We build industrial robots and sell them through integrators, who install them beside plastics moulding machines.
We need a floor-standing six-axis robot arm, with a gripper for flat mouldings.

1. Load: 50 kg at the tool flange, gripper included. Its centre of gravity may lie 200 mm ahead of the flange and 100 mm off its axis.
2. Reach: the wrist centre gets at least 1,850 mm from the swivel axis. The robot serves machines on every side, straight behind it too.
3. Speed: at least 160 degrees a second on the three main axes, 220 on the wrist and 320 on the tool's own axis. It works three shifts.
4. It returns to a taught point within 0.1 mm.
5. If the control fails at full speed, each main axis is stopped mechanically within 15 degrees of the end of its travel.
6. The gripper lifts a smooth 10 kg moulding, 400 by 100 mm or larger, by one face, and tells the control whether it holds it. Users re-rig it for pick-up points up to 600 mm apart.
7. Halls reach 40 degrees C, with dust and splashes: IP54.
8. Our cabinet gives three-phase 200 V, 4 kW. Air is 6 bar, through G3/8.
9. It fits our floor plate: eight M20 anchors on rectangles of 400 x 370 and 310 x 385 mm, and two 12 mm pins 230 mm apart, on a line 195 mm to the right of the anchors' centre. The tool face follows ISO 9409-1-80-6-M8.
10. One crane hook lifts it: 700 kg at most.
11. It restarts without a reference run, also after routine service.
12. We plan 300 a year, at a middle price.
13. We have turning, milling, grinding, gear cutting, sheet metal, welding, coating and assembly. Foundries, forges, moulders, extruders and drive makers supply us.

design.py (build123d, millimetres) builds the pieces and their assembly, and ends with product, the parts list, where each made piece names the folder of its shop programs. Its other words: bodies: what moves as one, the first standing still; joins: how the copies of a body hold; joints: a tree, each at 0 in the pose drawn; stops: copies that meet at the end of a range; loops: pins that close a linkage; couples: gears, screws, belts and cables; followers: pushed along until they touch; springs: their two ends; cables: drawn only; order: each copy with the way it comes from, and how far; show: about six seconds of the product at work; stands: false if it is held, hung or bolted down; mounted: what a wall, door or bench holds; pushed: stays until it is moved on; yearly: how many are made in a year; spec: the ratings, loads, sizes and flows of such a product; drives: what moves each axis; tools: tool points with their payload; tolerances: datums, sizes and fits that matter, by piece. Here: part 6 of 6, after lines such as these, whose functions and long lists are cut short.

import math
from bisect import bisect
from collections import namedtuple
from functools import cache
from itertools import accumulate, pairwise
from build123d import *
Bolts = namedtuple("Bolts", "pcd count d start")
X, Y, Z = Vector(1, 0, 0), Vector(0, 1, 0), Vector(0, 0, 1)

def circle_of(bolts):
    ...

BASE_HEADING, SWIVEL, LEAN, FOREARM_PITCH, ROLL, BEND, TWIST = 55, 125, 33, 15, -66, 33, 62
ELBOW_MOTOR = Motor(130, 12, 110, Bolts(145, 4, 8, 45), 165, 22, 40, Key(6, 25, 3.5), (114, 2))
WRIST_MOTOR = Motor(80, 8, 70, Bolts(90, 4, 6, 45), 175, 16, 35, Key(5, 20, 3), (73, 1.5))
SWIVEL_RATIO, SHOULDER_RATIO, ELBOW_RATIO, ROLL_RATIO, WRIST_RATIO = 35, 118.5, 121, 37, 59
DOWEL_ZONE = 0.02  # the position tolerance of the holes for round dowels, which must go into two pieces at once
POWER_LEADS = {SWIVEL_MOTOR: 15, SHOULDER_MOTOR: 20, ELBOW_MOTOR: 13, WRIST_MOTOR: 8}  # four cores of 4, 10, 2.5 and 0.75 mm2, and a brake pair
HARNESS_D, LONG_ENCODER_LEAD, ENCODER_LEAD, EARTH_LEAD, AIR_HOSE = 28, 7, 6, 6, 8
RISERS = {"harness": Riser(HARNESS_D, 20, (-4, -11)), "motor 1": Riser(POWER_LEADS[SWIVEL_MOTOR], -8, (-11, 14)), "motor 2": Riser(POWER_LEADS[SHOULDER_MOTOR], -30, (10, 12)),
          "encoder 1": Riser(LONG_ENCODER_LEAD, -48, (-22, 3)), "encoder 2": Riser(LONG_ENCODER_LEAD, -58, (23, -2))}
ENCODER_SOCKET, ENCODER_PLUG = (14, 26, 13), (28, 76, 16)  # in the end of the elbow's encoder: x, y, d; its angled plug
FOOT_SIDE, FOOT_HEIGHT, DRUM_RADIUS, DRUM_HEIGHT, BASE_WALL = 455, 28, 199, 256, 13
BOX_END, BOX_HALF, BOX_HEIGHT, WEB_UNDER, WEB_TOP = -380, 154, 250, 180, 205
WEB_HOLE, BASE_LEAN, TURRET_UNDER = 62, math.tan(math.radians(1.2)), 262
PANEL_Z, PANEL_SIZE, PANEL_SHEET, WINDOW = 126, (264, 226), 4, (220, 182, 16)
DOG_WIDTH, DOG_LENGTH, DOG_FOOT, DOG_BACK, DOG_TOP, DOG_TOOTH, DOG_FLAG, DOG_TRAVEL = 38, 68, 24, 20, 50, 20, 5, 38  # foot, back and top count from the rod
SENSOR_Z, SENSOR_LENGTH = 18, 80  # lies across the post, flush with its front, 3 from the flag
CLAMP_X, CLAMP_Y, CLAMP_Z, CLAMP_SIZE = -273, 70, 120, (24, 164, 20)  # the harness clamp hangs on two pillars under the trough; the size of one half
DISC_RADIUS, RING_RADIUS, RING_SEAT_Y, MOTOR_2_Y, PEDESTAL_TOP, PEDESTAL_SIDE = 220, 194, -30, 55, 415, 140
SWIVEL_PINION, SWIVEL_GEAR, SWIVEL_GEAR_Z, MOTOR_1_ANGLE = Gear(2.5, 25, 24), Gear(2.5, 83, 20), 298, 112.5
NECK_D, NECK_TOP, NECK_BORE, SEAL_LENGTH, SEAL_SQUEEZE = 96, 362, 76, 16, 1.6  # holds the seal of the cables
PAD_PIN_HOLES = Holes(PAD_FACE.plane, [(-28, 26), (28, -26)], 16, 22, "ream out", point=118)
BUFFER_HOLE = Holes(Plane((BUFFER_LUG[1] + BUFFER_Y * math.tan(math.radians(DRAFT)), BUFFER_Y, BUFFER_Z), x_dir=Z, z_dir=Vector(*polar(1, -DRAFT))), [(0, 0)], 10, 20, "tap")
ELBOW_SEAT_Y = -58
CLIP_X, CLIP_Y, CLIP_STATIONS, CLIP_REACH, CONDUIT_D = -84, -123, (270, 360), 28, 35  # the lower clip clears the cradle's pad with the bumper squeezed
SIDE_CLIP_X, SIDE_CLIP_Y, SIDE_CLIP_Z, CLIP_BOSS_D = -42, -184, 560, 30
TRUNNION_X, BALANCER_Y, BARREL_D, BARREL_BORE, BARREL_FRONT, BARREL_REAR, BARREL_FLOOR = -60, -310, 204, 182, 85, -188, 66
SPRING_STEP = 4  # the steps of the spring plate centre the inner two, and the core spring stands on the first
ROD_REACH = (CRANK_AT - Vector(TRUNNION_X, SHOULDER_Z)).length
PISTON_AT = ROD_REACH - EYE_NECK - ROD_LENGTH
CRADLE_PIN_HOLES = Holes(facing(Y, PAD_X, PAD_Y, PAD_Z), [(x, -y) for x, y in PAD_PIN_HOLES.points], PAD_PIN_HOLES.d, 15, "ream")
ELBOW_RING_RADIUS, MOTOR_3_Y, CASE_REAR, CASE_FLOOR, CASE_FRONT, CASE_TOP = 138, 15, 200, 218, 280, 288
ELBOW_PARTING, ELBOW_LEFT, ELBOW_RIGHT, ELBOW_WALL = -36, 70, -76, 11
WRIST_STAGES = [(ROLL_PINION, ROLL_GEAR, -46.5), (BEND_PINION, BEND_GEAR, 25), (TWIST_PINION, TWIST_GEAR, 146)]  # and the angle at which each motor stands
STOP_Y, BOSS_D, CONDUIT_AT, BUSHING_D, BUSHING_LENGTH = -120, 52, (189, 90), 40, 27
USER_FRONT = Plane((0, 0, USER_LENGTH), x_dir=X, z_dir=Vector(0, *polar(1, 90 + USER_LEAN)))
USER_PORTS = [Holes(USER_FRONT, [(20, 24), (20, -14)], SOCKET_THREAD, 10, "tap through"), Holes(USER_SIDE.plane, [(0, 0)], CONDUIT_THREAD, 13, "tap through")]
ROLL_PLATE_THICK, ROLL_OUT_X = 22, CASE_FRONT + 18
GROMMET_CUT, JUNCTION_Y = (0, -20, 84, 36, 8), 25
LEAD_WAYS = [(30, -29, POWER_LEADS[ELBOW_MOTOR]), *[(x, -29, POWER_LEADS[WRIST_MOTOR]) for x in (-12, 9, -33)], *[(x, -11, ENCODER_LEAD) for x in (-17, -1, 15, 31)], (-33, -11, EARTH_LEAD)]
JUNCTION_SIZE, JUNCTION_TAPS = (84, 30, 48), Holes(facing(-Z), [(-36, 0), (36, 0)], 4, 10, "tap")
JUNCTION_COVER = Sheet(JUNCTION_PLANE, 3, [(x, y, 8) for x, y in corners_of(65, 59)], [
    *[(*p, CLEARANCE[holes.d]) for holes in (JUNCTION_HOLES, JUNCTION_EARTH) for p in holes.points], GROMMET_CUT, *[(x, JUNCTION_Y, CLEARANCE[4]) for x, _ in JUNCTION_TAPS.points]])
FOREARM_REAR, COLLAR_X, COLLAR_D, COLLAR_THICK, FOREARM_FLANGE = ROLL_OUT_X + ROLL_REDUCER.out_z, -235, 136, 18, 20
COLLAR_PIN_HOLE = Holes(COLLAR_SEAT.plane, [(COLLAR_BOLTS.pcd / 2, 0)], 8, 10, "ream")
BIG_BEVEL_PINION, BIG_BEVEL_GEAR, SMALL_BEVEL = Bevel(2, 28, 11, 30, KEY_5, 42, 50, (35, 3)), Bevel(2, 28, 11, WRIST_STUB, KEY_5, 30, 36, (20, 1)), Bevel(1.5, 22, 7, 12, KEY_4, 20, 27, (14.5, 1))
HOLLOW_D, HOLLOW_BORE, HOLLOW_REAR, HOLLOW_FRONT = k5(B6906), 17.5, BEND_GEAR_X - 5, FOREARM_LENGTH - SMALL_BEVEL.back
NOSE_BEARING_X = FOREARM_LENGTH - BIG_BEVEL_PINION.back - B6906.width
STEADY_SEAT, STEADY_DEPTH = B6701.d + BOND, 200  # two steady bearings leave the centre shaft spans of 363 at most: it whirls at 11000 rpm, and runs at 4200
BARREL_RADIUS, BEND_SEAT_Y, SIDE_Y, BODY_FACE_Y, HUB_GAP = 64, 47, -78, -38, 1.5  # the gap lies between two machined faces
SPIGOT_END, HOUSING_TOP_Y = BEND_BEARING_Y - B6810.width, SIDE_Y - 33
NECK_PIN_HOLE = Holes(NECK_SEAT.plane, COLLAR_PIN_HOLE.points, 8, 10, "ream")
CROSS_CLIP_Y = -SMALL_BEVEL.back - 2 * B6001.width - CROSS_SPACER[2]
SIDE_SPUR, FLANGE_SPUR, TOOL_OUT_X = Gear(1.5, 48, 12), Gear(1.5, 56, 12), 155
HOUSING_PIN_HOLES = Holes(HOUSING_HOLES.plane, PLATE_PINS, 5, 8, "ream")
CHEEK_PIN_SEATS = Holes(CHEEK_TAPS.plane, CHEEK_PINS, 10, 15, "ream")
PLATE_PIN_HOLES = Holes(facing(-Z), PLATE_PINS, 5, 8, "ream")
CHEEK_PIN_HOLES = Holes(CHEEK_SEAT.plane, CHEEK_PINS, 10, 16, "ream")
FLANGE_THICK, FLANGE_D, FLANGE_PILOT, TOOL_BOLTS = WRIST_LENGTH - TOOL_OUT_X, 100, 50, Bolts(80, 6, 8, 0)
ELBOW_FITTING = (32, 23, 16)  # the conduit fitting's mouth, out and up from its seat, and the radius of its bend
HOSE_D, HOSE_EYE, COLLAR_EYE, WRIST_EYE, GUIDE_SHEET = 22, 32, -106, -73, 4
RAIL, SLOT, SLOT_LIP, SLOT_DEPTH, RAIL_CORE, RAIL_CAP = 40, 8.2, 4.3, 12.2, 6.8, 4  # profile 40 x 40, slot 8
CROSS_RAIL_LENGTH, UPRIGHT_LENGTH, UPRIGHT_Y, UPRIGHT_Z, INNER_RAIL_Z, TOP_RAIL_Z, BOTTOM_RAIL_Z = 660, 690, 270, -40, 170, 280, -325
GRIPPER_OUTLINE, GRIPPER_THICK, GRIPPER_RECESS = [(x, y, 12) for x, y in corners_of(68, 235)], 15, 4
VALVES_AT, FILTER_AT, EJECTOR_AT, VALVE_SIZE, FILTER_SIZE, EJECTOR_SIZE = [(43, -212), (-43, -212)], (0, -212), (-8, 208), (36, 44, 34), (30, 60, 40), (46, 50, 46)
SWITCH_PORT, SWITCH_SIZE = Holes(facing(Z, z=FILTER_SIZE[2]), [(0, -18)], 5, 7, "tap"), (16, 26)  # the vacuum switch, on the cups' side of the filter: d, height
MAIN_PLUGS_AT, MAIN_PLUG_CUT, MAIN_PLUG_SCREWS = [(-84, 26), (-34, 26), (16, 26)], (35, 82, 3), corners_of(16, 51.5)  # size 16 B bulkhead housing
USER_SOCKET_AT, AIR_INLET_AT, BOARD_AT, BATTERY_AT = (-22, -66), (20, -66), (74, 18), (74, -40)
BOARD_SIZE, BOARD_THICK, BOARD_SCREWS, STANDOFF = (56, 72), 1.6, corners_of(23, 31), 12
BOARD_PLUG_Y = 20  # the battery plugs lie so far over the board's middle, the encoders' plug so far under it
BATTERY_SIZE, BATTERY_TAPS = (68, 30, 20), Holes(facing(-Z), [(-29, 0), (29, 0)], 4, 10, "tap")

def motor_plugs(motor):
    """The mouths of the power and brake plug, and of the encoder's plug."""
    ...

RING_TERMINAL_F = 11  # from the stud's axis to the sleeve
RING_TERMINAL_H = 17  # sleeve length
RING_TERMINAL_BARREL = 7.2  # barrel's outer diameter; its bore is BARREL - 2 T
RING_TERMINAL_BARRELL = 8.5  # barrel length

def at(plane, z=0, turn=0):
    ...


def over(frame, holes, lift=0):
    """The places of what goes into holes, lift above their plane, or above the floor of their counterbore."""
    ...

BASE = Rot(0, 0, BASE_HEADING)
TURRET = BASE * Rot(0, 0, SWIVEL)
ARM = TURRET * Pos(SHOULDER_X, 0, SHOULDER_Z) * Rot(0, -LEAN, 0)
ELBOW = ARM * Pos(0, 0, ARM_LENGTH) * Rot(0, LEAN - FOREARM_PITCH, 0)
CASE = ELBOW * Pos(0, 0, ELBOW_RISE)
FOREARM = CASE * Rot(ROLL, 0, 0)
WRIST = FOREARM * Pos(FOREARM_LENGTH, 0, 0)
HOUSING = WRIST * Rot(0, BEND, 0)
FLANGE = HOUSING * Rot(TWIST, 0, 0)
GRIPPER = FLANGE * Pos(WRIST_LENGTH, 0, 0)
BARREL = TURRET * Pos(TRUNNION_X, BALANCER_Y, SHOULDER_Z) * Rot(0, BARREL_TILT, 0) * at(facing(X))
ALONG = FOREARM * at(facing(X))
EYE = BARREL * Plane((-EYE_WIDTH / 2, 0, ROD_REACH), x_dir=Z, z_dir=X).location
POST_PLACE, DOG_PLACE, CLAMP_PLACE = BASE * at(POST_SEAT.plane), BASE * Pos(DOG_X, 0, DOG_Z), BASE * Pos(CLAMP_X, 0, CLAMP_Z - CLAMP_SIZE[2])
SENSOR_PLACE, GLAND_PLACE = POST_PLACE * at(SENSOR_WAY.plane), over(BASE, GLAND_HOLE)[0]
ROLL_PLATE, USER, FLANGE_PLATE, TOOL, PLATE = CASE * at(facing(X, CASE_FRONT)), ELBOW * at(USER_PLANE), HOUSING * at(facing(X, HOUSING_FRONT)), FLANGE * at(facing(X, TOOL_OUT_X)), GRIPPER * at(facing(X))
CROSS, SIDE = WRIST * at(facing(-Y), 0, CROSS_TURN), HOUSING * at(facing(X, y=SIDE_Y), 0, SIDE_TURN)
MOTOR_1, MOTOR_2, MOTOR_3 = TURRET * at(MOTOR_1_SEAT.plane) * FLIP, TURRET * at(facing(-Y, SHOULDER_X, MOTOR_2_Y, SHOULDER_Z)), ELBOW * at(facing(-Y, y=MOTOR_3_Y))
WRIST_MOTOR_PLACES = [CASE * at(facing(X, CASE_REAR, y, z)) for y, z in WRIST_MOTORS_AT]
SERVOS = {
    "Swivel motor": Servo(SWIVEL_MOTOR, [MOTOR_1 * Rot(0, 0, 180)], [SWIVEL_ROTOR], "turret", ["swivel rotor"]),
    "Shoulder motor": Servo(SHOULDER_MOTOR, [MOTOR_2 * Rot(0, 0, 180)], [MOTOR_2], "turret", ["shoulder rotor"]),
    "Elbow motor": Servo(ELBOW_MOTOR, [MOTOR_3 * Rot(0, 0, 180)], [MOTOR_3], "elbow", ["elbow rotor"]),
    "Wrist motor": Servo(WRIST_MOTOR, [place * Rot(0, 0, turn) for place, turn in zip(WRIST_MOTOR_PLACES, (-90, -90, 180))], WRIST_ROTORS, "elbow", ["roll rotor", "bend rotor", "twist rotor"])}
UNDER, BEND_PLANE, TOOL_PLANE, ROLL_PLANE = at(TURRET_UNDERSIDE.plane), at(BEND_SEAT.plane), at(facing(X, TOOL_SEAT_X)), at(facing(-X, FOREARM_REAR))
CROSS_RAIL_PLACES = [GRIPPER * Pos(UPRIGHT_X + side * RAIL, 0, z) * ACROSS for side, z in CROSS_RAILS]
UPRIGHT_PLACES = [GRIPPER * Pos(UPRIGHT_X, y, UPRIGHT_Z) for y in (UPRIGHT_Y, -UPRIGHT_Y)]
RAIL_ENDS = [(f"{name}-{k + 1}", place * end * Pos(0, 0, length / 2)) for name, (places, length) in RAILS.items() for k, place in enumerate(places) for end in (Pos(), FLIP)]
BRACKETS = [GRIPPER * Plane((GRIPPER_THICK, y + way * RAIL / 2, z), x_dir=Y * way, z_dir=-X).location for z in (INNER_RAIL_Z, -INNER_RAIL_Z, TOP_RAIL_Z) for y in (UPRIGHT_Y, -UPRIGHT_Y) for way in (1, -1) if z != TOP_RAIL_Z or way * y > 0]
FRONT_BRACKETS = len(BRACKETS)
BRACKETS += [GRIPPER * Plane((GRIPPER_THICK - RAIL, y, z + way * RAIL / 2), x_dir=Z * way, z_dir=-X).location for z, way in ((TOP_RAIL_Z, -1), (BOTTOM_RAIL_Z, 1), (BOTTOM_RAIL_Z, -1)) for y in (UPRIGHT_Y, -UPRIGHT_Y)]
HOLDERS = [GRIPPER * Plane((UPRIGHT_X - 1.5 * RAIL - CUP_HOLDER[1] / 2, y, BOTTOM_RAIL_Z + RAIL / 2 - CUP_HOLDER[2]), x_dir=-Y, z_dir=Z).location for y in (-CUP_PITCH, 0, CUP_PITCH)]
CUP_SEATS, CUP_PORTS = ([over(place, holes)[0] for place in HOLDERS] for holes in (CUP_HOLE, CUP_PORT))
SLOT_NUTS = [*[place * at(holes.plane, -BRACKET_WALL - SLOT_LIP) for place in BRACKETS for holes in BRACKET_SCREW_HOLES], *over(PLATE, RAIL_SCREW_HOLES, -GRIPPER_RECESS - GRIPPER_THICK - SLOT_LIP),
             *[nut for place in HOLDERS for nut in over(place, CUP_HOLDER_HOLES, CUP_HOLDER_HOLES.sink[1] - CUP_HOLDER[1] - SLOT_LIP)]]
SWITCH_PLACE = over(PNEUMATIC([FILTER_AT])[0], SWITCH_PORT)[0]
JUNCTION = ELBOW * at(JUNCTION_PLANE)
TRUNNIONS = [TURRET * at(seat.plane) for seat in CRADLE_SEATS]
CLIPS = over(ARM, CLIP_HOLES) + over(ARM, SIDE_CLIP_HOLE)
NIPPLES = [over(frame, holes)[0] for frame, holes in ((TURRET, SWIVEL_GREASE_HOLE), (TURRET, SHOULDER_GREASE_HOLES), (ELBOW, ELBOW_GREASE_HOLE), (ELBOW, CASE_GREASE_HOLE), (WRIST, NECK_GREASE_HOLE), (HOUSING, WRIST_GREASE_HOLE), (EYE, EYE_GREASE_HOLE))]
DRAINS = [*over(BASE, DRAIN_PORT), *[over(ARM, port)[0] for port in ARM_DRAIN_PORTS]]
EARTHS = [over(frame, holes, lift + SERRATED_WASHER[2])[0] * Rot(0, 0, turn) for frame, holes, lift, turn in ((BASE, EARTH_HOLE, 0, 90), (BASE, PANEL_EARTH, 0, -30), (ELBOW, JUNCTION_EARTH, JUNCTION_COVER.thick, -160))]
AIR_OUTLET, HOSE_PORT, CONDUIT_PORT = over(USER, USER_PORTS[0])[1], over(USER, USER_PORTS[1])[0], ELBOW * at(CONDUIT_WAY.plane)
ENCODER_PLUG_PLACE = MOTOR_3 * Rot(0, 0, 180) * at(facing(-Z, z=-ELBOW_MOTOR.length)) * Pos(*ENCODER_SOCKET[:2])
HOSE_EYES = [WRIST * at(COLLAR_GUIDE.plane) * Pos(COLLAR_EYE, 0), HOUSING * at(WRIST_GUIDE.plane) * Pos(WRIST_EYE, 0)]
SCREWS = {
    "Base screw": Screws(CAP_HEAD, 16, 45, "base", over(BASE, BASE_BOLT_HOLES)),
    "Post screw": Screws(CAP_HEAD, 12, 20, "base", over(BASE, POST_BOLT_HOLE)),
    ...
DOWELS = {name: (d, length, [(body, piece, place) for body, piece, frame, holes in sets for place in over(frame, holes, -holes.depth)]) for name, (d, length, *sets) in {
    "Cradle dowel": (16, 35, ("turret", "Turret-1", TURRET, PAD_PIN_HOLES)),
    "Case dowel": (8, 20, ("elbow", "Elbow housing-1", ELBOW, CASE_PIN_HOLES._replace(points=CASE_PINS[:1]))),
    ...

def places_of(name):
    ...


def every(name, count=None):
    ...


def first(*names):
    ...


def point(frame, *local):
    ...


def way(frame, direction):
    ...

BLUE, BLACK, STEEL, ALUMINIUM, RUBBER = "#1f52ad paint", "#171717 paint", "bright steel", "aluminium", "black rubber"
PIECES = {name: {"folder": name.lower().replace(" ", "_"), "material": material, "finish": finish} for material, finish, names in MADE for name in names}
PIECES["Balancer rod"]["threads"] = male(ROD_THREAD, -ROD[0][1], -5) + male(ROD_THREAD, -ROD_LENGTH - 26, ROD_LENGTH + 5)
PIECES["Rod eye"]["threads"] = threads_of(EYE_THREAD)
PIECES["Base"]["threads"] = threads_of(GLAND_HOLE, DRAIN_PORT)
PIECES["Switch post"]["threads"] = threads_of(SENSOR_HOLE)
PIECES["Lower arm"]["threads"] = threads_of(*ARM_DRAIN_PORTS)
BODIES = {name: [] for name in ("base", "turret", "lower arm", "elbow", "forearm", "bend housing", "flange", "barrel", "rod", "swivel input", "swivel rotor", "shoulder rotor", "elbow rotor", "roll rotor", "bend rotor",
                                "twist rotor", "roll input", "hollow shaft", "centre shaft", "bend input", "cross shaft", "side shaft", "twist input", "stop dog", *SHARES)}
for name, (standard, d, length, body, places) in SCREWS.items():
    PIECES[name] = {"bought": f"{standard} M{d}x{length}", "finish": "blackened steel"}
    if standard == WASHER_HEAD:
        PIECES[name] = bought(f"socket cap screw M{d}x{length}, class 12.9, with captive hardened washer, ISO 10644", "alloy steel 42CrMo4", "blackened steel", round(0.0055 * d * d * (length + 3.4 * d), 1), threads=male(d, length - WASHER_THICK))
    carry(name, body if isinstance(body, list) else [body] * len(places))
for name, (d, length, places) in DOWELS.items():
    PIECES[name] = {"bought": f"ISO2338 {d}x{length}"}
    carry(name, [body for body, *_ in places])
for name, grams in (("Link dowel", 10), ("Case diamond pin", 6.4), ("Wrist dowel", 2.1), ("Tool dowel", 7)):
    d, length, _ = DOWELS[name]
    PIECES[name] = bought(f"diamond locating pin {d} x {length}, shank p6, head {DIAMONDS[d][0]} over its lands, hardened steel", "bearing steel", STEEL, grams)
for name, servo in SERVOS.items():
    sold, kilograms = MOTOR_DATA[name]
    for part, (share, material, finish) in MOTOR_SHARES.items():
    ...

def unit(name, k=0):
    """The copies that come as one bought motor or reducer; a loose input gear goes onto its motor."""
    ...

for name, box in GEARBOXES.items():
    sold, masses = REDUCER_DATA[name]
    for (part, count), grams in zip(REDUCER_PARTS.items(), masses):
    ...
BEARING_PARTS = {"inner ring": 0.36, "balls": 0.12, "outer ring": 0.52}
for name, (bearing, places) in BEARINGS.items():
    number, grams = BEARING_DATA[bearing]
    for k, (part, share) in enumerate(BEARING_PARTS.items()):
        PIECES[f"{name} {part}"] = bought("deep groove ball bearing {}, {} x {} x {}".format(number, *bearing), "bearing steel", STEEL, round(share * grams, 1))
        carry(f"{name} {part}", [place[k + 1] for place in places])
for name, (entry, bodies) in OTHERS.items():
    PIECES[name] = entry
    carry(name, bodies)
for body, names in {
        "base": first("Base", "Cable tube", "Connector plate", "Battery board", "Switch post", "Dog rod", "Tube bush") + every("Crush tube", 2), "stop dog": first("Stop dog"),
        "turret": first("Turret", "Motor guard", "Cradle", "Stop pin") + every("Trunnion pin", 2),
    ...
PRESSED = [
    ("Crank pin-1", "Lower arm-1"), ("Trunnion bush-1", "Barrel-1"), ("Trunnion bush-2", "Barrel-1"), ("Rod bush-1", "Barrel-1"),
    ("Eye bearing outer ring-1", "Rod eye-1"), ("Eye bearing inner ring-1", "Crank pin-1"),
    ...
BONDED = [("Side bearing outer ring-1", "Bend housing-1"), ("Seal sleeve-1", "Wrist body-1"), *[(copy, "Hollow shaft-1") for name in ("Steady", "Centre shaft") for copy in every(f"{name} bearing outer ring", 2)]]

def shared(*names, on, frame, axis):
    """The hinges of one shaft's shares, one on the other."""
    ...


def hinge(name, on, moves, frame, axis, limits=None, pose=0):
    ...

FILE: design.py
JOINTS = [
    hinge("swivel", "base", "turret", TURRET * Pos(0, 0, TURRET_UNDER), Z, (-180, 180), SWIVEL),  # beyond that, the stop dog trips the overrun sensor and meets its pad
    hinge("shoulder", "turret", "lower arm", ARM * Pos(0, RING_SEAT_Y, 0), Y, (-90, 135), -LEAN),  # a bumper or buffer stands 2 degrees beyond each end
    hinge("elbow", "lower arm", "elbow", ELBOW * Pos(0, ELBOW_SEAT_Y, 0), -Y, (-80, 206), FOREARM_PITCH - LEAN),  # -170 to 251 against the horizon
    hinge("roll", "elbow", "forearm", FOREARM * Pos(FOREARM_REAR, 0, 0), X, (-360, 360), ROLL),  # with the dress hose fitted, programs keep roll and twist within 180
    hinge("bend", "forearm", "bend housing", WRIST, Y, (-125, 125), BEND),
    hinge("twist", "bend housing", "flange", FLANGE * Pos(TOOL_OUT_X, 0, 0), X, (-360, 360), TWIST),
    {"name": "stop dog", "type": "slide", "on": "base", "moves": "stop dog", "at": point(DOG_PLACE, 0, 0, 0), "axis": way(BASE, Y), "range": [-DOG_TRAVEL, DOG_TRAVEL], "holds_by": ["Dog O-ring-1", "Dog rod-1"]},
    hinge("barrel", "turret", "barrel", BARREL, X),
    {"name": "rod", "type": "slide", "on": "barrel", "moves": "rod", "at": point(BARREL, 0, 0, BARREL_FRONT), "axis": way(BARREL, Z)},
    hinge("swivel input", "turret", "swivel input", TURRET * Pos(0, 0, SWIVEL_GEAR_Z), Z),
    hinge("swivel rotor", "turret", "swivel rotor", MOTOR_1, -Z),
    hinge("shoulder rotor", "turret", "shoulder rotor", MOTOR_2, -Z),
    hinge("elbow rotor", "elbow", "elbow rotor", MOTOR_3, Z),
    hinge("roll rotor", "elbow", "roll rotor", WRIST_MOTOR_PLACES[0], Z),
    *shared("bend rotor with roll", "bend rotor", on="elbow", frame=WRIST_MOTOR_PLACES[1], axis=Z),
    *shared("twist rotor with roll", "twist rotor with bend", "twist rotor", on="elbow", frame=WRIST_MOTOR_PLACES[2], axis=Z),
    hinge("roll input", "elbow", "roll input", CASE * Pos(ROLL_OUT_X, 0, 0), X),
    hinge("hollow shaft", "forearm", "hollow shaft", FOREARM * Pos(NOSE_BEARING_X, 0, 0), X),
    *shared("centre shaft with bend", "centre shaft", on="forearm", frame=FOREARM * Pos(HOLLOW_FRONT, 0, 0), axis=X),
    hinge("bend input", "forearm", "bend input", WRIST * Pos(0, BEND_SEAT_Y, 0), Y),
    *shared("cross shaft with bend", "cross shaft", on="forearm", frame=WRIST * Pos(0, CROSS_CLIP_Y, 0), axis=Y),
    hinge("side shaft", "bend housing", "side shaft", SIDE * Pos(0, 0, SMALL_BEVEL.back), Z),
    hinge("twist input", "bend housing", "twist input", HOUSING * TOOL_PLANE, Z)]


def reduced(follows, drive, ratio, name, k=1, output="carrier"):
    return {"follows": follows, "drive": drive, "ratio": ratio, "between": [f"{name} input-{k}", f"{name} {output}-{k}"], "unit": True}


def geared(follows, drive, ratio, *between):
    return {"follows": follows, "drive": drive, "ratio": ratio, "between": list(between)}


STAGES = [gear.teeth / pinion.teeth for pinion, gear, _ in WRIST_STAGES]
SWIVEL_STAGE, SIDE_STAGE = SWIVEL_GEAR.teeth / SWIVEL_PINION.teeth, FLANGE_SPUR.teeth / SIDE_SPUR.teeth
COUPLES = [
    reduced("swivel input", "swivel", -SWIVEL_RATIO, "Swivel reducer"),
    geared("swivel rotor", "swivel input", -SWIVEL_STAGE, "Swivel pinion-1", "Swivel gear-1"),
    reduced("shoulder rotor", "shoulder", SHOULDER_RATIO, "Shoulder reducer"),
    reduced("elbow rotor", "elbow", -ELBOW_RATIO, "Elbow reducer"),
    reduced("roll input", "roll", ROLL_RATIO, "Roll reducer", output="case"),
    geared("roll rotor", "roll input", -STAGES[0], "Roll pinion-1", "Roll gear-1"),
    reduced("bend input", "bend", -WRIST_RATIO, "Wrist reducer"),
    geared("hollow shaft", "bend input", 1, "Bend bevel pinion-1", "Bend bevel gear-1"),
    geared("bend rotor", "hollow shaft", -STAGES[1], "Bend pinion-1", "Bend gear-1"),
    reduced("twist input", "twist", -WRIST_RATIO, "Wrist reducer", 2),
    geared("side shaft", "twist input", -SIDE_STAGE, "Side spur-1", "Flange spur-1"),
    geared("cross shaft", "side shaft", -1, "Twist bevel gear-3", "Twist bevel gear-4"),
    geared("centre shaft", "cross shaft", -1, "Twist bevel gear-1", "Twist bevel gear-2"),
    geared("twist rotor", "centre shaft", -STAGES[2], "Twist pinion-1", "Twist gear-1"),
    geared("bend rotor with roll", "roll", -STAGES[1], "Bend pinion-1", "Bend gear-1"),
    geared("twist rotor with roll", "roll", -STAGES[2], "Twist pinion-1", "Twist gear-1"),
    geared("cross shaft with bend", "bend", 1, "Twist bevel gear-3", "Twist bevel gear-4"),
    geared("centre shaft with bend", "cross shaft with bend", -1, "Twist bevel gear-1", "Twist bevel gear-2"),
    geared("twist rotor with bend", "centre shaft with bend", -STAGES[2], "Twist pinion-1", "Twist gear-1")]
EFFICIENCY = 0.85


def drive(joint, name, k, ratio, torques, limits, speed, **more):
    """The motor's rated and peak torque through the gearing, up to what the reducer bears."""
    rated, peak = (min(round(torque * ratio * EFFICIENCY), limit) for torque, limit in zip(torques, limits))
    return {"joint": joint, "by": [f"{name} stator-{k}", f"{name} rotor-{k}"], "rated": rated, "peak": peak, "speed": speed, "brake": True, **more}


DRIVES = [
    drive("swivel", "Swivel motor", 1, SWIVEL_RATIO * SWIVEL_STAGE, (9.3, 28), (1960, 4900), 180),
    drive("shoulder", "Shoulder motor", 1, SHOULDER_RATIO, (35, 88), (3136, 7840), 178),
    drive("elbow", "Elbow motor", 1, ELBOW_RATIO, (11.5, 28.7), (1225, 3062), 178),
    drive("roll", "Wrist motor", 1, ROLL_RATIO * STAGES[0], (3.2, 11), (412, 1029), 250),
    drive("bend", "Wrist motor", 2, WRIST_RATIO * STAGES[1], (3.2, 11), (245, 612), 250, **{"with": "roll"}),
    drive("twist", "Wrist motor", 3, WRIST_RATIO * SIDE_STAGE * STAGES[2], (3.2, 11), (245, 612), 360, **{"with": "bend"})]  # its motor turns with roll too


def cable(d, *legs, finish=RUBBER):
    """Each leg is a body, a frame and points (x, y, z) or (x, y, z, direction); without a direction the cable runs on smoothly."""
    stations = [(body, Vector(point(frame, *p[:3])), Vector(way(frame, p[3])) if len(p) > 3 else None) for body, frame, *points in legs for p in points]
    through = []
    for k, (body, here, heading) in enumerate(stations):
        if heading is None:
            back, on = here - stations[k - 1][1], stations[k + 1][1] - here
            heading = back / back.dot(back) + on / on.dot(on)
        through.append([body, list(here), [round(v, 4) for v in heading.normalized()]])
    return {"d": d, "finish": finish, "through": through}


def into(name, k, plug):
    """The last leg of a motor's lead; plug 0 takes power and brake, plug 1 the encoder."""
    servo = SERVOS[name]
    return servo.on, servo.places[k], (*motor_plugs(servo.motor)[plug], -Y)


def behind(plug, y, z, heading=-X):
    """A point on the back of a main plug."""
    return PLUG_BACK, MAIN_PLUGS_AT[plug][0] + y, PANEL_Z - MAIN_PLUGS_AT[plug][1] + z, heading


def risen(name, start, *points):
    """From a main plug through the clamp, the base and the tube to the turret's seal. It is laid untwisted with axis 1 at zero, and has half a metre to twist in."""
    _, y, seal = RISERS[name]
    return (("base", BASE, start), ("base", CLAMP_PLACE, *[(side * CLAMP_SIZE[0] / 2, y, 0, X) for side in (-1, 1)]), ("base", BASE, *points),
            ("base", BASE * Rot(0, 0, 0.65 * SWIVEL), (*seal, WEB_UNDER, Z)), ("turret", TURRET, (*seal, NECK_TOP - SEAL_LENGTH, Z), (*seal, NECK_TOP, Z)))


def branched(k, *points):
    """From the top of the junction block, out through the grommet."""
    (x, y, _), top = LEAD_WAYS[k], JUNCTION_Y - JUNCTION_SIZE[1] / 2
    return ("elbow", JUNCTION, (x, top, y - top, -Y), (x, y, 0, Z), (x, y, JUNCTION_COVER.thick + 2, Z)), ("elbow", ELBOW, *points)


def earth_end(k):
    """The last leg of an earth lead, into the barrel of its terminal."""
    return SCREWS["Earth screw"].body[k], EARTHS[k], *[(RING_TERMINAL_F + x, 0, RING_TERMINAL_BARREL / 2, -X) for x in (RING_TERMINAL_H, RING_TERMINAL_BARRELL - 0.8)]


def vacuum_hose(k):
    x, side = -21 - 9 * k, 1 if k else -1
    return cable(AIR_HOSE, ("flange", GRIPPER, (x, 0, FILTER_AT[1] + FILTER_SIZE[1] / 2, Z), (x - 8, 36 * side, -146, Y * side), *[(x - 10, 88, -196, -Z)] * (k == 1)),
                 ("flange", CUP_PORTS[k], (0, 0, 18, -Z)), finish="grey rubber")


PLUG_BACK, CONDUIT_X, CONDUIT_Y = BOX_END - PANEL_SHEET + 16, CLIP_X - CONDUIT_D / 2 - 2.5, CLIP_Y - CLIP_REACH
SIDE_CONDUIT_X, SIDE_CONDUIT_Y = SIDE_CLIP_X - CLIP_REACH, SIDE_CLIP_Y - CONDUIT_D / 2 - 2.5
BOARD_TOP, CONDUIT_START, GREEN_YELLOW = BOX_END + STANDOFF + BOARD_THICK + 7, CLIP_STATIONS[0] - 12, "#9ab82a rubber"
# Supply. The controller's cabinet is left out; it holds the six servo amplifiers, the brake outputs and the stop circuit, which cuts the amplifiers' supply.
#   main plug 1: 5 V, 0.15 A and a serial pair for each of the six encoders; 24 V, 0.1 A and the input of the overrun sensor, which opens the stop circuit when it goes off
#   main plug 2: 200 V three-phase from the amplifiers; rated and 3 s peak 24 and 56 A for motor 1 (4 mm2, two 40 A pins a phase), 42 and 110 A for motor 2 (10 mm2, three pins a phase);
#                protective earth of 10 mm2 to the studs of base and connector plate, and a core to each motor
#   main plug 3, and the junction block: 200 V; 17 and 42 A for motor 3 (2.5 mm2, two 40 A pins a phase), 6 and 17 A each for motors 4 to 6 (0.75 mm2, a 20 A pin a phase);
#                24 V, 1.2 A a brake from the brake outputs, in each motor's power lead; protective earth to the elbow's stud, and a core to each motor
#   battery board: 3.6 V, 0.1 mA from the battery pack to the six encoders' backup cores, fused at 0.5 A
#   user socket: 24 V, 2 A from the controller's outputs for the two valves and the ejector; 24 V and the input of the vacuum switch; air inlet: 6 bar
#   Motors 1 and 2 have leads of their own. The harness takes all the rest to the junction block in the elbow: single cores for power, brakes and earth, four encoder leads, the user lead and the air hose.
#   The block's modules pass the conduit's hole one by one. The dress hose takes air and signals on to the gripper.
#   On the gripper both valves are shut at rest. Valve 2 lets the ejector's vacuum through the filter to the cups, and valve 1 lets the air of its blow-off outlet through.
#   The three cups and the vacuum switch share one open distributor. A cup that isn't covered lets in more air than the ejector draws, so the switch reports a grip only with all three sealed;
#   the program waits for it before it lifts, and stops when it drops out.
#   The 50 kg are the flange's rating. The three cups hold 810 N, or 615 N sideways: a flat moulding of 13 kg, gripped over its middle, with a margin of 1.6 at the end of the swivel's ramp.
CABLES = [
    cable(RISERS["motor 1"].d, *risen("motor 1", behind(1, 9, 20, X), (-135, -11, 78), (-36, -13, 101)), ("turret", TURRET, (-52, 34, 439), (-92, 38, 497), (-110, 54, 569), (-119, 113, 610), (-113, 247, 597), (-75, 256, 550)), into("Swivel motor", 0, 0)),
    cable(LONG_ENCODER_LEAD, *risen("encoder 1", behind(0, 10, 0, X), (-150, -44, 84), (-51, -30, 100)), ("turret", TURRET, (-56, 15, 415), (-117, 23, 500), (-123, 42, 595), (-130, 130, 630), (-93, 218, 624)), into("Swivel motor", 0, 1)),
    cable(RISERS["motor 2"].d, *risen("motor 2", behind(1, 0, -4, X), (-151, -11, 59), (-52, 19, 96)), ("turret", TURRET, (-56, 20, 464), (-64, 23, 476), (-56, 40, 587), (-1, 85, 613), (28, 160, 574), (-6, 212, 437), (40, 197, 370), (103, 173, 368)), into("Shoulder motor", 0, 0)),
    cable(LONG_ENCODER_LEAD, *risen("encoder 2", behind(0, 0, 0, X), (-139, -40, 31), (-10, 19, 70)), ("turret", TURRET, (24, 35, 393), (30, 50, 390), (115, 187, 347), (138, 227, 392)), into("Shoulder motor", 0, 1)),
    # the harness: in a sleeve up to the lower arm, with a low loop for the shoulder's 135 degrees; then in conduit, with a free loop of 850 beside the arm's head for the elbow's whole range; then loose to the junction block
    cable(HARNESS_D, *risen("harness", behind(2, 2, 0, X), (-122, 34, 53), (-59, 28, 62)), ("turret", TURRET, (-70, -40, 456), (-88, -43, 461), (-266, 1, 441), (-323, -38, 398), (-303, -157, 358), (-172, -194, 402), (-112, -144, 484)),
          ("lower arm", ARM, (-193, -127, 135), (CONDUIT_X, CONDUIT_Y, CONDUIT_START, Z)), finish="#223c78 rubber"),
    cable(CONDUIT_D, ("lower arm", ARM, *[(CONDUIT_X, CONDUIT_Y, z, Z) for z in (CONDUIT_START, *CLIP_STATIONS[1:])], (SIDE_CONDUIT_X, SIDE_CONDUIT_Y, SIDE_CLIP_Z, Z), (-58, -226, 647), (-32, -292, 713)),
          ("elbow", ELBOW, (71, -394, -88), (131, -430, -19), (188, -405, 56), (215, -333, 103), (215, -245, 116)), ("elbow", CONDUIT_PORT, (0, 0, 4, -Z), (0, 0, -BUSHING_LENGTH, -Z))),
    *[cable(13, ("elbow", CONDUIT_PORT, (x, z, -BUSHING_LENGTH, -Z)), ("elbow", ELBOW, (CONDUIT_AT[0] + 2 * x, ELBOW_LEFT - JUNCTION_SIZE[2], z - 5, Vector(0, 1, -1.5)))) for x, z in circle_of(Bolts(16, 3, 0, 90))],
    # its tails in the base: encoders, user signals and air, which join it at the clamp; the brakes of motors 1 and 2; the overrun sensor; the earths; the battery
    cable(12, ("base", BASE, behind(0, 8, -28, X), (-319, -48, 63)), ("base", CLAMP_PLACE, (-CLAMP_SIZE[0] / 2, RISERS["harness"].clamp, -8, Vector(1, 0.5, 1)))),
    cable(8, ("base", BASE, (PLUG_BACK - 2, USER_SOCKET_AT[0], PANEL_Z - USER_SOCKET_AT[1], X), (-316, 9, 123)), ("base", CLAMP_PLACE, (-CLAMP_SIZE[0] / 2, RISERS["harness"].clamp - 5, 8, X))),
    cable(10, ("base", BASE, (PLUG_BACK, AIR_INLET_AT[0], PANEL_Z - AIR_INLET_AT[1], X), (-352, 20, 189)), ("base", CLAMP_PLACE, (-CLAMP_SIZE[0] / 2, RISERS["harness"].clamp + 5, 7, X))),
    cable(5, ("base", BASE, behind(2, -8, -34, X), (-352, -9, 66), behind(1, 8, -34))),
    cable(4, ("base", SENSOR_PLACE, (0, 0, -SENSOR_LENGTH, -Z)), ("base", BASE, (-370, -18, 288), (-359, -50, 297)), ("base", GLAND_PLACE, (0, 0, 19, -Z), (0, 0, -BASE_WALL, -Z)), ("base", BASE, (-338, -72, 165), behind(0, 0, 30))),
    cable(EARTH_LEAD, ("base", BASE, behind(1, 0, 36, X), (-326, -49, 140), (-308, -99, 179), (-321, -88, 216)), earth_end(0), finish=GREEN_YELLOW),
    cable(EARTH_LEAD, ("base", BASE, behind(1, -10, 28, X), (-313, -22, 142), (-353, -6, 181)), earth_end(1), finish=GREEN_YELLOW),

    *[cable(2, ("base", BASE, (BOX_END + BATTERY_SIZE[2], BATTERY_AT[0] + y, PANEL_Z - BATTERY_AT[1], X), (BOX_END + 42, BATTERY_AT[0] + y, 147), (BOARD_TOP, BOARD_AT[0] + y, PANEL_Z - BOARD_AT[1] + BOARD_PLUG_Y, -X)), finish=finish)
      for y, finish in ((-1.25, "red rubber"), (1.25, RUBBER))],
    cable(5, ("base", BASE, (BOARD_TOP, BOARD_AT[0], PANEL_Z - BOARD_AT[1] - BOARD_PLUG_Y, X), (-318, 40, 51), (-318, -69, 51), behind(0, -8, -20))),
    # from the junction block to motors 3 to 6, and to the elbow's earth stud
    cable(POWER_LEADS[ELBOW_MOTOR], *branched(0, (209, 123, 30), (164, 137, -26), (120, 124, -92), (60, 108, -140), (17, 97, -126)), into("Elbow motor", 0, 0)),
    cable(ENCODER_LEAD, *branched(4, (148, 117, 45), (95, 146, 82), (44, 157, 114), (4, 172, 122)), ("elbow", ENCODER_PLUG_PLACE, (0, ENCODER_PLUG[1] - 14, ENCODER_PLUG[2] / 2, -Y))),
    cable(POWER_LEADS[WRIST_MOTOR], *branched(1, (172, 128, 65), (144, 152, 119)), into("Wrist motor", 0, 0)),
    cable(ENCODER_LEAD, *branched(5, (167, 126, 44), (101, 152, 101), (58, 134, 139)), into("Wrist motor", 0, 1)),
    cable(POWER_LEADS[WRIST_MOTOR], *branched(2, (197, 133, 79), (170, 163, 168), (132, 149, 220)), into("Wrist motor", 1, 0)),
    cable(ENCODER_LEAD, *branched(6, (187, 131, 54), (113, 163, 150), (53, 135, 223)), into("Wrist motor", 1, 1)),
    cable(POWER_LEADS[WRIST_MOTOR], *branched(3, (142, 122, 67), (106, 97, 105), (103, 19, 110), (111, -16, 130)), into("Wrist motor", 2, 0)),
    cable(ENCODER_LEAD, *branched(7, (174, 113, 68), (137, 122, 105), (78, 80, 103), (50, 0, 117), (43, -30, 156)), into("Wrist motor", 2, 1)),
    cable(EARTH_LEAD, *branched(8, (142, 101, 31), (115, 101, 8), (127, 82, -17)), earth_end(2), finish=GREEN_YELLOW),
    # user signals and air to the user box, and the dress hose
    cable(8, ("elbow", ELBOW, (232, 44, 2, X), (CASE_FRONT, 32, 36)), ("elbow", over(USER, USER_PORTS[0])[0], (0, 0, -14, Z))),
    cable(10, ("elbow", ELBOW, (232, 40, -9, X), (CASE_FRONT, 28, 14)), ("elbow", AIR_OUTLET, (0, 0, -16, Z))),
    cable(10, ("elbow", ELBOW, (232, 32, 2, X), (CASE_FRONT, 14, 24)), ("elbow", HOSE_PORT, (3.5, 0, -10, Z))),
    cable(6, ("elbow", ELBOW, (232, 30, -12, X), (CASE_FRONT, 8, 8)), ("elbow", HOSE_PORT, (-5.5, 0, -10, Z))),
    cable(HOSE_D, ("elbow", HOSE_PORT, (ELBOW_FITTING[0], 0, ELBOW_FITTING[1], X)), ("elbow", CASE, (338, -91, -74), (385, -108, -5), (470, -78, 40)),
          ("forearm", WRIST, (COLLAR_X - COLLAR_THICK - 2, COLLAR_EYE, 0, X)), ("forearm", CASE, (832, -82, 42), (822, -104, -70), (822, -104, -135), (884, -104, -182), (948, -104, -130), (962, -92, -30)),
          ("bend housing", HOUSING, (WRIST_EYE, HOUSING_TOP_Y - GUIDE_SHEET / 2, 0, Vector(0, -1, 0.3))), ("flange", GRIPPER, (-GRIPPER_RECESS - EJECTOR_SIZE[2], *EJECTOR_AT, X))),
    # on the gripper: a hose from the ejector's blow-off outlet to valve 1, one from its vacuum port to valve 2, and a lead to each; from each valve a hose to the filter, and from there one to each cup
    *[cable(d, ("flange", GRIPPER, (x - 4, EJECTOR_AT[0] + 13 * side, EJECTOR_AT[1] - EJECTOR_SIZE[1] / 2, -Z), (x, y * side, 80), (x, (y + 2) * side, -80), (x - 4, VALVES_AT[0][0] * side, VALVES_AT[0][1] + VALVE_SIZE[1] / 2, -Z)), finish="grey rubber")
      for side in (1, -1) for d, x, y in ((AIR_HOSE, -12, 58), (5, -19, 59))],
    *[cable(AIR_HOSE, ("flange", GRIPPER, (-30, 56 * side, FILTER_AT[1] - VALVE_SIZE[1] / 2, -Z), (-22, 33 * side, FILTER_AT[1] - 53), (-14, 5 * side, FILTER_AT[1] - FILTER_SIZE[1] / 2, Z)), finish="grey rubber") for side in (1, -1)],
    *[vacuum_hose(k) for k in range(3)],
    # the vacuum switch's lead joins the dress hose at the ejector
    cable(4, ("flange", SWITCH_PLACE, (0, 0, SWITCH_SIZE[1], Z)), ("flange", GRIPPER, (-86, -20, -172), (-56, -52, -130), (-25, -61, -80), (-25, -59, 80), (-30, EJECTOR_AT[0] - 13, EJECTOR_AT[1] - EJECTOR_SIZE[1] / 2, Z)), finish="grey rubber")]


def put(names, frame=None, direction=None, travel=60):
    return {"put": [names] if isinstance(names, str) else names, **({"from": way(frame, direction), "travel": travel} if frame else {})}


def group(name, frame, direction, travel, *steps):
    """Built aside, then brought in."""
    flat = [s for step in steps for s in (step if isinstance(step, list) else [step])]
    return [{"group": name, "steps": flat}, put(f"@{name}", frame, direction, travel)]


def driven(name, chosen=None):
    """Screws or dowels, each along its own axis; one step for those that point the same way."""
    return fitted(name, places_of(name), (SCREWS[name].length if name in SCREWS else DOWELS[name][1]) + 10, chosen)


def fitted(name, places, travel, chosen=None):
    steps = {}
    for k in chosen or range(len(places)):
        steps.setdefault(tuple(round(v, 3) + 0 for v in way(places[k], Z)), put([], places[k], Z, travel))["put"].append(f"{name}-{k + 1}")
    return list(steps.values())


def swung(name, chosen, aside):
    """Screws that are brought in from the side before they are driven."""
    places, length = SCREWS[name].places, SCREWS[name].length
    return [{"put": [f"{name}-{k + 1}"], "path": [way(places[k], Z * (length + 2)), aside(k)]} for k in chosen or range(len(places))]


def outward(name):
    """Screws round the forearm."""
    return swung(name, None, lambda k: way(ALONG, Vector(*list((ALONG.inverse() * SCREWS[name].places[k]).position)[:2]) * 2))


def bearing(name, k=1):
    return [f"{name} {part}-{k}" for part in BEARING_PARTS]


def motor_steps(name, k, screws_of_it, *fittings):
    place = SERVOS[name].places[k]
    return [*group(f"{name.lower()} {k + 1}", place, -Z, 160, put(unit(name, k)), put(f"{name} O-ring-{k + 1}", place, Z), *fittings), *driven(f"{name} screw", screws_of_it)]


def pinion_steps(k, pinion):
    return motor_steps("Wrist motor", k, range(4 * k, 4 * k + 4), pinion, put(f"Pinion washer-{k + 1}", CASE, X), driven("Wrist pinion screw", [k]))


def greased(k):
    return fitted("Grease nipple", NIPPLES, 15, [k])


def drained(k):
    return fitted("Drain plug", DRAINS, 20, [k])


def earthed(k):
    return [put(f"Serrated washer-{k + 1}", EARTHS[k], Z, 20), put([f"Earth terminal-{k + 1}", f"Terminal sleeve-{k + 1}"], EARTHS[k], Z, 20), *driven("Earth screw", [k])]


SWIVEL_STEPS = group(
    "swivel", BASE, Z, 50,
    put("Turret-1"), put("Tube seal-1", TURRET, -Z, 100),
    group("reducer 1", TURRET, -Z, 100, put(unit("Swivel reducer")), put("Swivel gear-1", TURRET, Z), put(bearing("Swivel bearing"), TURRET, Z)),
    driven("Swivel case screw"), put(["Swivel reducer O-ring-1", "Tube O-ring-1"], BASE, -Z), put("Cable tube-1", BASE, -Z, 170),
    group("base", BASE, -Z, 100, put("Base-1"), put("Tube bush-1", BASE, Z), driven("Link dowel", [0]), drained(0),
          group("stop dog", BASE, Z, 60, put("Stop dog-1"), {"put": ["Dog O-ring-1"], "in_place": "opened"}), put(every("Crush tube", 2), BASE, Z), put(every("Stop pad", 2), BASE, Z), put("Dog rod-1", BASE, Y, 330), driven("Dog rod screw"),
          group("post", BASE, Z, 60, put("Switch post-1"), put("Overrun sensor-1", BASE, -X, 90), put("Sensor nut-1", BASE, -X)), driven("Post screw"), put("Sensor gland-1", BASE, Z),
          earthed(0), put(first("Harness clamp body", "Harness clamp cap"), BASE, -Z, 130), driven("Harness clamp screw")),
    driven("Base screw"), put("Harness seal-1", BASE, Z, 20))
PANEL_STEPS = group(
    "panel", BASE, -X, 80,
    put("Connector plate-1"), put([*every("Main plug", len(MAIN_PLUGS_AT)), "User socket-1", "Air bulkhead-1"], BASE, -X), driven("Plug screw"), put(every("Socket nut", 2), BASE, X),
    put([*every("Standoff", 4), "Battery pack-1"], BASE, X), driven("Standoff screw"), driven("Battery screw"), put("Battery board-1", BASE, X), driven("Board screw"), earthed(1))
BALANCER_STEPS = group(
    "balancer", TURRET, -Y, 80,
    put("Cradle-1"),
    group("barrel", TURRET, Z, 200,
          put("Barrel-1"), put("Trunnion bush-1", BARREL, X), put("Trunnion bush-2", BARREL, -X), put("Rod bush-1", BARREL, Z),
          group("rod", BARREL, Z, 280, put("Rod eye-1"), put(first("Eye bearing inner ring", "Eye bearing outer ring"), EYE, Z), greased(6), put("Balancer rod-1", BARREL, -Z)),
          put(first("Outer spring", "Inner spring", "Core spring"), BARREL, -Z, 280), put("Spring plate-1", BARREL, -Z, 80), put("Rod nut-1", BARREL, -Z),  # under a press; the eye then holds the springs captive
          put("Barrel cap-1", BARREL, -Z), driven("Cap screw"), put("Vent plug-1", BARREL, -Z)),
    fitted("Trunnion pin", TRUNNIONS, 50), driven("Trunnion screw"))  # three long M12 screws in the cap's jack holes bring the eye in line with the crank pin, a fourth in the pin draws the bearing on, and all come out again
SHAFT_STEPS = group(
    "shafts", FOREARM, X, 820,
    put("Hollow shaft-1"), put("Circlip-3", FOREARM, X, 80), put(bearing("Hollow shaft bearing"), FOREARM, X),
    group("cartridge", FOREARM, -X, 760, put("Cartridge-1"), {"put": ["Cartridge O-ring-1"], "in_place": "opened"}), put("Bore circlip-1", FOREARM, X),
    put("Shaft seal-1", FOREARM, -X, 570),  # over a fitting sleeve that covers the rear grooves and keyway
    put("Bend pinion shim-1", FOREARM, X), {"put": ["Key-2"], "path": [way(FOREARM, Y * 3.5), way(FOREARM, X * 60)]}, put("Bend bevel pinion-1", FOREARM, X),
    group("centre shaft", FOREARM, X, 800, put("Centre shaft-1"), put(bearing("Steady bearing", 2), FOREARM, X, STEADY_DEPTH + 30), put(bearing("Centre shaft bearing", 2), FOREARM, X),
          put("Twist gear shim-1", FOREARM, X), put("Small key-1", FOREARM, Y, 20), put("Twist bevel gear-1", FOREARM, X)),
    put(bearing("Steady bearing"), FOREARM, -X, STEADY_DEPTH + 30), put(bearing("Centre shaft bearing"), FOREARM, -X))  # with a tube that bears on their inner rings
FOREARM_STEPS = group(
    "forearm", CASE, X, 120,
    put("Forearm-1"), put("Shaft seal-2", FOREARM, -X), put(unit("Roll reducer"), FOREARM, -X), outward("Forearm screw"),
    driven("Outlet screw", [0]), put("Roll reducer O-ring-1", FOREARM, -X), put("Cartridge shim-1", FOREARM, X),
    group("roll plate", FOREARM, -X, 60, put("Roll plate-1"), driven("Wrist dowel", [0])), driven("Roll carrier screw"), put("Roll gear-1", FOREARM, -X),
    SHAFT_STEPS, put("Circlip-2", FOREARM, -X, 70), put(bearing("Bend gear bearing"), FOREARM, -X, 70), put("Key-1", FOREARM, Y, 20), put("Bend gear-1", FOREARM, -X), put("Circlip-1", FOREARM, -X),
    put("Hub shim-1", FOREARM, -X), put("Twist key-1", FOREARM, Y, 20), put("Twist gear-1", FOREARM, -X), put(bearing("Tail bearing", 2), FOREARM, -X), driven("Collar dowel"))  # the gears go on hot, so that no bearing takes a press's force
WRIST_STEPS = group(
    "wrist", FOREARM, X, 260,
    put("Wrist body-1"), put("Seal sleeve-1", WRIST, -Y),
    group("cross shaft", WRIST, -Y, 60, put("Cross shaft-1"), put(bearing("Small bearing"), WRIST, Y), put("Bearing spacer-1", WRIST, -Y, 80), put(bearing("Small bearing", 2), WRIST, -Y, 70), put("Shim-1", WRIST, -Y),
          put("Twist gear shim-2", WRIST, Y), put("Twist gear shim-3", WRIST, -Y), put(["Small key-2", "Small key-3"], CROSS, X, 20)),
    put("Cross circlip-1", WRIST, -Y), put("Twist bevel gear-2", WRIST, Y, 90), put("Twist bevel gear-3", WRIST, -Y), put(bearing("Tail bearing"), WRIST, -Y), greased(4),
    group("reducer 5", WRIST, Y, 60, put(unit("Wrist reducer")), put("Bend gear shim-1", WRIST, -Y), put("Bend bevel gear-1", WRIST, -Y)), driven("Bend case screw"),
    group("bend housing", WRIST, -Y, 140,
          put("Bend housing-1"), driven("Plate dowel"), driven("Cheek dowel"), put(bearing("Bend bearing"), HOUSING, Y), put("Bend seal-1", HOUSING, Y),
          put("Wrist guide-1", HOUSING, -Y), driven("Wrist guide screw"), put("Hose grommet-2", HOSE_EYES[1], Z, 20), greased(5)),
    put("Wrist reducer O-ring-1", WRIST, Y), group("cheek", WRIST, Y, 60, put("Cheek-1"), driven("Wrist dowel", [1]), driven("Outlet screw", [1])), driven("Cheek carrier screw"), driven("Cheek screw"),
    group("side shaft", HOUSING, X, 110, put("Side shaft-1"), put(bearing("Side bearing"), HOUSING, -X), put("Twist gear shim-4", HOUSING, -X), put(["Small key-4", "Key-3"], SIDE, X, 20), put("Twist bevel gear-4", HOUSING, -X),
          put("Side spur-1", HOUSING, X), put(bearing("Small bearing", 3), HOUSING, X)),
    put("Flange plate-1", HOUSING, X, 40), driven("Flange plate screw"),
    group("reducer 6", HOUSING, X, 60, put(unit("Wrist reducer", 1)), put("Flange spur-1", HOUSING, -X), put(bearing("Spur bearing"), HOUSING, -X)), driven("Twist case screw"),
    put("Wrist reducer O-ring-2", HOUSING, X), group("tool flange", HOUSING, X, 60, put("Tool flange-1"), driven("Tool dowel"), driven("Wrist dowel", [2]), driven("Outlet screw", [2])), driven("Flange screw"))


def rail_steps(name, k, place, length, direction, *inserted):
    """A rail, with the slot nuts that are slid into it first."""
    nuts = [n for n, nut in enumerate(SLOT_NUTS) if math.hypot(*list((place.inverse() * nut).position)[:2]) < RAIL / 2]
    slid = [put(f"Slot nut-{n + 1}", place, Z, length) for n in sorted(nuts, key=lambda n: (place.inverse() * SLOT_NUTS[n]).position.Z)]
    return group(f"{name.lower()} {k + 1}", GRIPPER, direction, 60, put(f"{name}-{k + 1}"), *slid)


def bracket_steps(chosen):
    return [*fitted("Angle bracket", BRACKETS, 60, chosen), *driven("Bracket screw", [2 * k for k in chosen]), *swung("Bracket screw", [2 * k + 1 for k in chosen], lambda _: way(GRIPPER, -X * 90))]


GRIPPER_STEPS = group(
    "gripper", GRIPPER, X, 60,
    put("Gripper plate-1"), put([*every("Vacuum valve", 2), *first("Vacuum filter", "Ejector")], GRIPPER, -X), driven("Valve screw"), put("Vacuum switch-1", GRIPPER, -X),
    *[rail_steps("Cross rail", k, CROSS_RAIL_PLACES[k], CROSS_RAIL_LENGTH, X) for k in (0, 1)], driven("Rail screw"),
    *[rail_steps("Upright rail", k, place, UPRIGHT_LENGTH, -X) for k, place in enumerate(UPRIGHT_PLACES)],
    rail_steps("Cross rail", 4, CROSS_RAIL_PLACES[4], CROSS_RAIL_LENGTH, X), bracket_steps(range(FRONT_BRACKETS)),
    *[rail_steps("Cross rail", k, CROSS_RAIL_PLACES[k], CROSS_RAIL_LENGTH, -X) for k in (2, 3)], bracket_steps(range(FRONT_BRACKETS, len(BRACKETS))),
    *[group(f"cup holder {k + 1}", place, -Y, 40, put(f"Cup holder-{k + 1}"), put([f"Cup fitting-{k + 1}", f"Suction cup-{k + 1}"], place, -Z), put(f"Push-in fitting-{k + 1}", place, Z)) for k, place in enumerate(HOLDERS)],
    driven("Cup holder screw"),
    fitted("Rail cap", [place for _, place in RAIL_ENDS], 20))
ORDER = [
    *SWIVEL_STEPS, *PANEL_STEPS, *driven("Panel screw"), *greased(0),
    *motor_steps("Swivel motor", 0, None, group("swivel pinion", MOTOR_1, Z, 60, put("Swivel pinion-1"), put(bearing("Swivel pinion bearing"), MOTOR_1, -Z, 100)), put("Swivel washer-1", MOTOR_1, Z, 90), put("Swivel pinion screw-1", MOTOR_1, Z, 100)),
    put(unit("Shoulder reducer"), TURRET, -Y, 220), *driven("Shoulder case screw"), put("Shoulder reducer O-ring-1", TURRET, -Y), put("Stop pin-1", TURRET, -Y), put("Bumper-1", TURRET, -Y), *driven("Cradle dowel"),
    put(first("Buffer stud", "Buffer"), over(TURRET, BUFFER_HOLE)[0], Z, 20),
    *group("lower arm", TURRET, -Y, 100, put("Lower arm-1"), put("Crank pin-1", ARM, -Y, 80), driven("Crank screw"), driven("Link dowel", [1, 2]), put("Core plug-1", ARM, Y), fitted("Conduit clip", CLIPS, 60), driven("Clip screw"), drained(1), drained(2)),
    *driven("Hub screw"), put("Hub cover-1", ARM, -Y, 180), *driven("Hub cover screw"), *greased(1), *motor_steps("Shoulder motor", 0, None, put("Shoulder reducer input-1", MOTOR_2, Z), put("Input gear screw-1", MOTOR_2, Z, 100)),
    *BALANCER_STEPS, *driven("Cradle screw"), put("Crank washer-1", TURRET, -Y), *driven("Eye screw"), *driven("Jack hole screw"),
    *group("elbow", ARM, Y, 100, put("Elbow housing-1"), put(unit("Elbow reducer"), ELBOW, -Y, 100), driven("Elbow case screw"), put("Elbow reducer O-ring-1", ELBOW, -Y), put(["Stop pin-2", "Stop pin-3"], ELBOW, -Y), put(["Bumper-2", "Bumper-3", "Conduit bushing-1"], ELBOW, -Y),
           greased(2), greased(3), motor_steps("Elbow motor", 0, None, put("Elbow reducer input-1", MOTOR_3, Z), put("Input gear screw-2", MOTOR_3, Z, 100), put("Encoder plug-1", MOTOR_3, -Z)), driven("Case dowel"), driven("Case diamond pin")),
    *driven("Head screw"), put("Head cover-1", ARM, -Y), *driven("Head cover screw"),
    *FOREARM_STEPS, *driven("Roll plate screw"), *pinion_steps(2, put("Twist pinion-1", CASE, X)), *pinion_steps(1, put("Bend pinion-1", CASE, X)),
    *pinion_steps(0, group("roll pinion", CASE, X, 60, put("Roll pinion-1"), put(bearing("Roll pinion bearing"), CASE, X))),
    *WRIST_STEPS, put("Collar guide-1", FOREARM, -Y), *outward("Collar screw"), put("Hose grommet-1", HOSE_EYES[0], Z, 20),
    *group("junction", ELBOW, Y, 70, put("Junction cover-1"), put("Grommet-1", ELBOW, Y), put("Junction block-1", ELBOW, -Y), driven("Junction screw")), *driven("Junction cover screw"), *earthed(2),
    *group("user box", ELBOW, X, 20, put("User box-1"), put(["User socket-2", "Air bulkhead-2"], USER * at(USER_FRONT), Z), put("Conduit fitting-1", USER, -X), put(first("Socket cap", "Air plug"), USER * at(USER_FRONT), Z)), *driven("User box screw"),
    put("Motor guard-1", TURRET, Y, 260), *driven("Motor guard screw"), put("Elbow guard-1", ELBOW, Z, 200), *driven("Elbow guard screw"),
    *GRIPPER_STEPS, *driven("Gripper screw")]

DOWELLED = {"Turret": [PAD_PIN_HOLES], "Cradle": [CRADLE_PIN_HOLES], "Forearm": [COLLAR_PIN_HOLE], "Wrist body": [NECK_PIN_HOLE],
            "Bend housing": [HOUSING_PIN_HOLES, CHEEK_PIN_SEATS], "Flange plate": [PLATE_PIN_HOLES], "Cheek": [CHEEK_PIN_HOLES]}

product = {
    "name": "Six-axis handling robot, 50 kg, with spring balancer and vacuum gripper frame",
    "yearly": 300,
    "pieces": PIECES,
    "bodies": BODIES,
    "joins": [*([*pair, "press"] for pair in PRESSED), ["Vent plug-1", "Barrel cap-1", "snap"], *([*pair, "glue"] for pair in BONDED)],
    "joints": JOINTS,
    "stops": [{"joint": "stop dog", "at": side * DOG_TRAVEL, "between": ["Stop dog-1", pad]} for side, pad in zip((1, -1), every("Stop pad", 2))],
    "followers": [{"joint": "stop dog", "between": ["Stop dog-1", "Turret-1"], "pushed": True}],
    "loops": [{"between": ["rod", "lower arm"], "at": point(BARREL, 0, 0, ROD_REACH), "axis": way(TURRET, Y)}],
    "couples": COUPLES,
    "drives": DRIVES,
    "tools": [{"on": "Tool flange-1", "at": point(GRIPPER, 0, 0, 0), "payload_kg": 50}],
    "springs": [{"copy": copy, "from": ["rod", point(BARREL, 0, 0, PISTON_AT + seat)], "to": ["barrel", point(BARREL, 0, 0, BARREL_FLOOR)]}
                for copy, seat in zip(first("Outer spring", "Inner spring", "Core spring"), (0, 0, SPRING_STEP))],
    "cables": CABLES,
    "tolerances": {piece: {"features": [{"at": point(place, 0, 0, 0), "d": holes.d, "size": "H7", "position": DOWEL_ZONE} for holes in sets for place in over(Location(), holes, -holes.depth / 2)]}
                   for piece, sets in DOWELLED.items()},
    "order": ORDER,
    "show": [{"move": {"shoulder": 55, "elbow": 30, "roll": 66, "bend": -43, "twist": -62}, "seconds": 1.5},
             {"move": {"shoulder": 62, "elbow": 20, "bend": -60}, "seconds": 0.8},
             {"move": {"swivel": -190, "shoulder": 30, "elbow": 15, "bend": -33}, "seconds": 2},
             {"move": {"shoulder": 50, "elbow": 20, "roll": 156, "bend": 12, "twist": -242}, "seconds": 1.4},
             {"move": {"swivel": 0, "shoulder": 0, "elbow": 0, "roll": 0, "bend": 0, "twist": 0}, "seconds": 2}],
    "stands": False,
    "mounted": ["Base-1"],
    "spec": {"grams": 550000 + 15000,
             "volts": 200, "watts": 4000, "ip": 54, "mates": [["Tool flange-1", f"PCD {TOOL_BOLTS.pcd}"], ["Air bulkhead-1", "G3/8"]],
             "flows": [{"of": "air", "bar": 0.6, "in": point(cup, 0, 0, 12), "out": point(port, 0, 0, 15), "bore": 5} for cup, port in zip(CUP_SEATS, CUP_PORTS)]},  # the 0.6 bar are below ambient
}
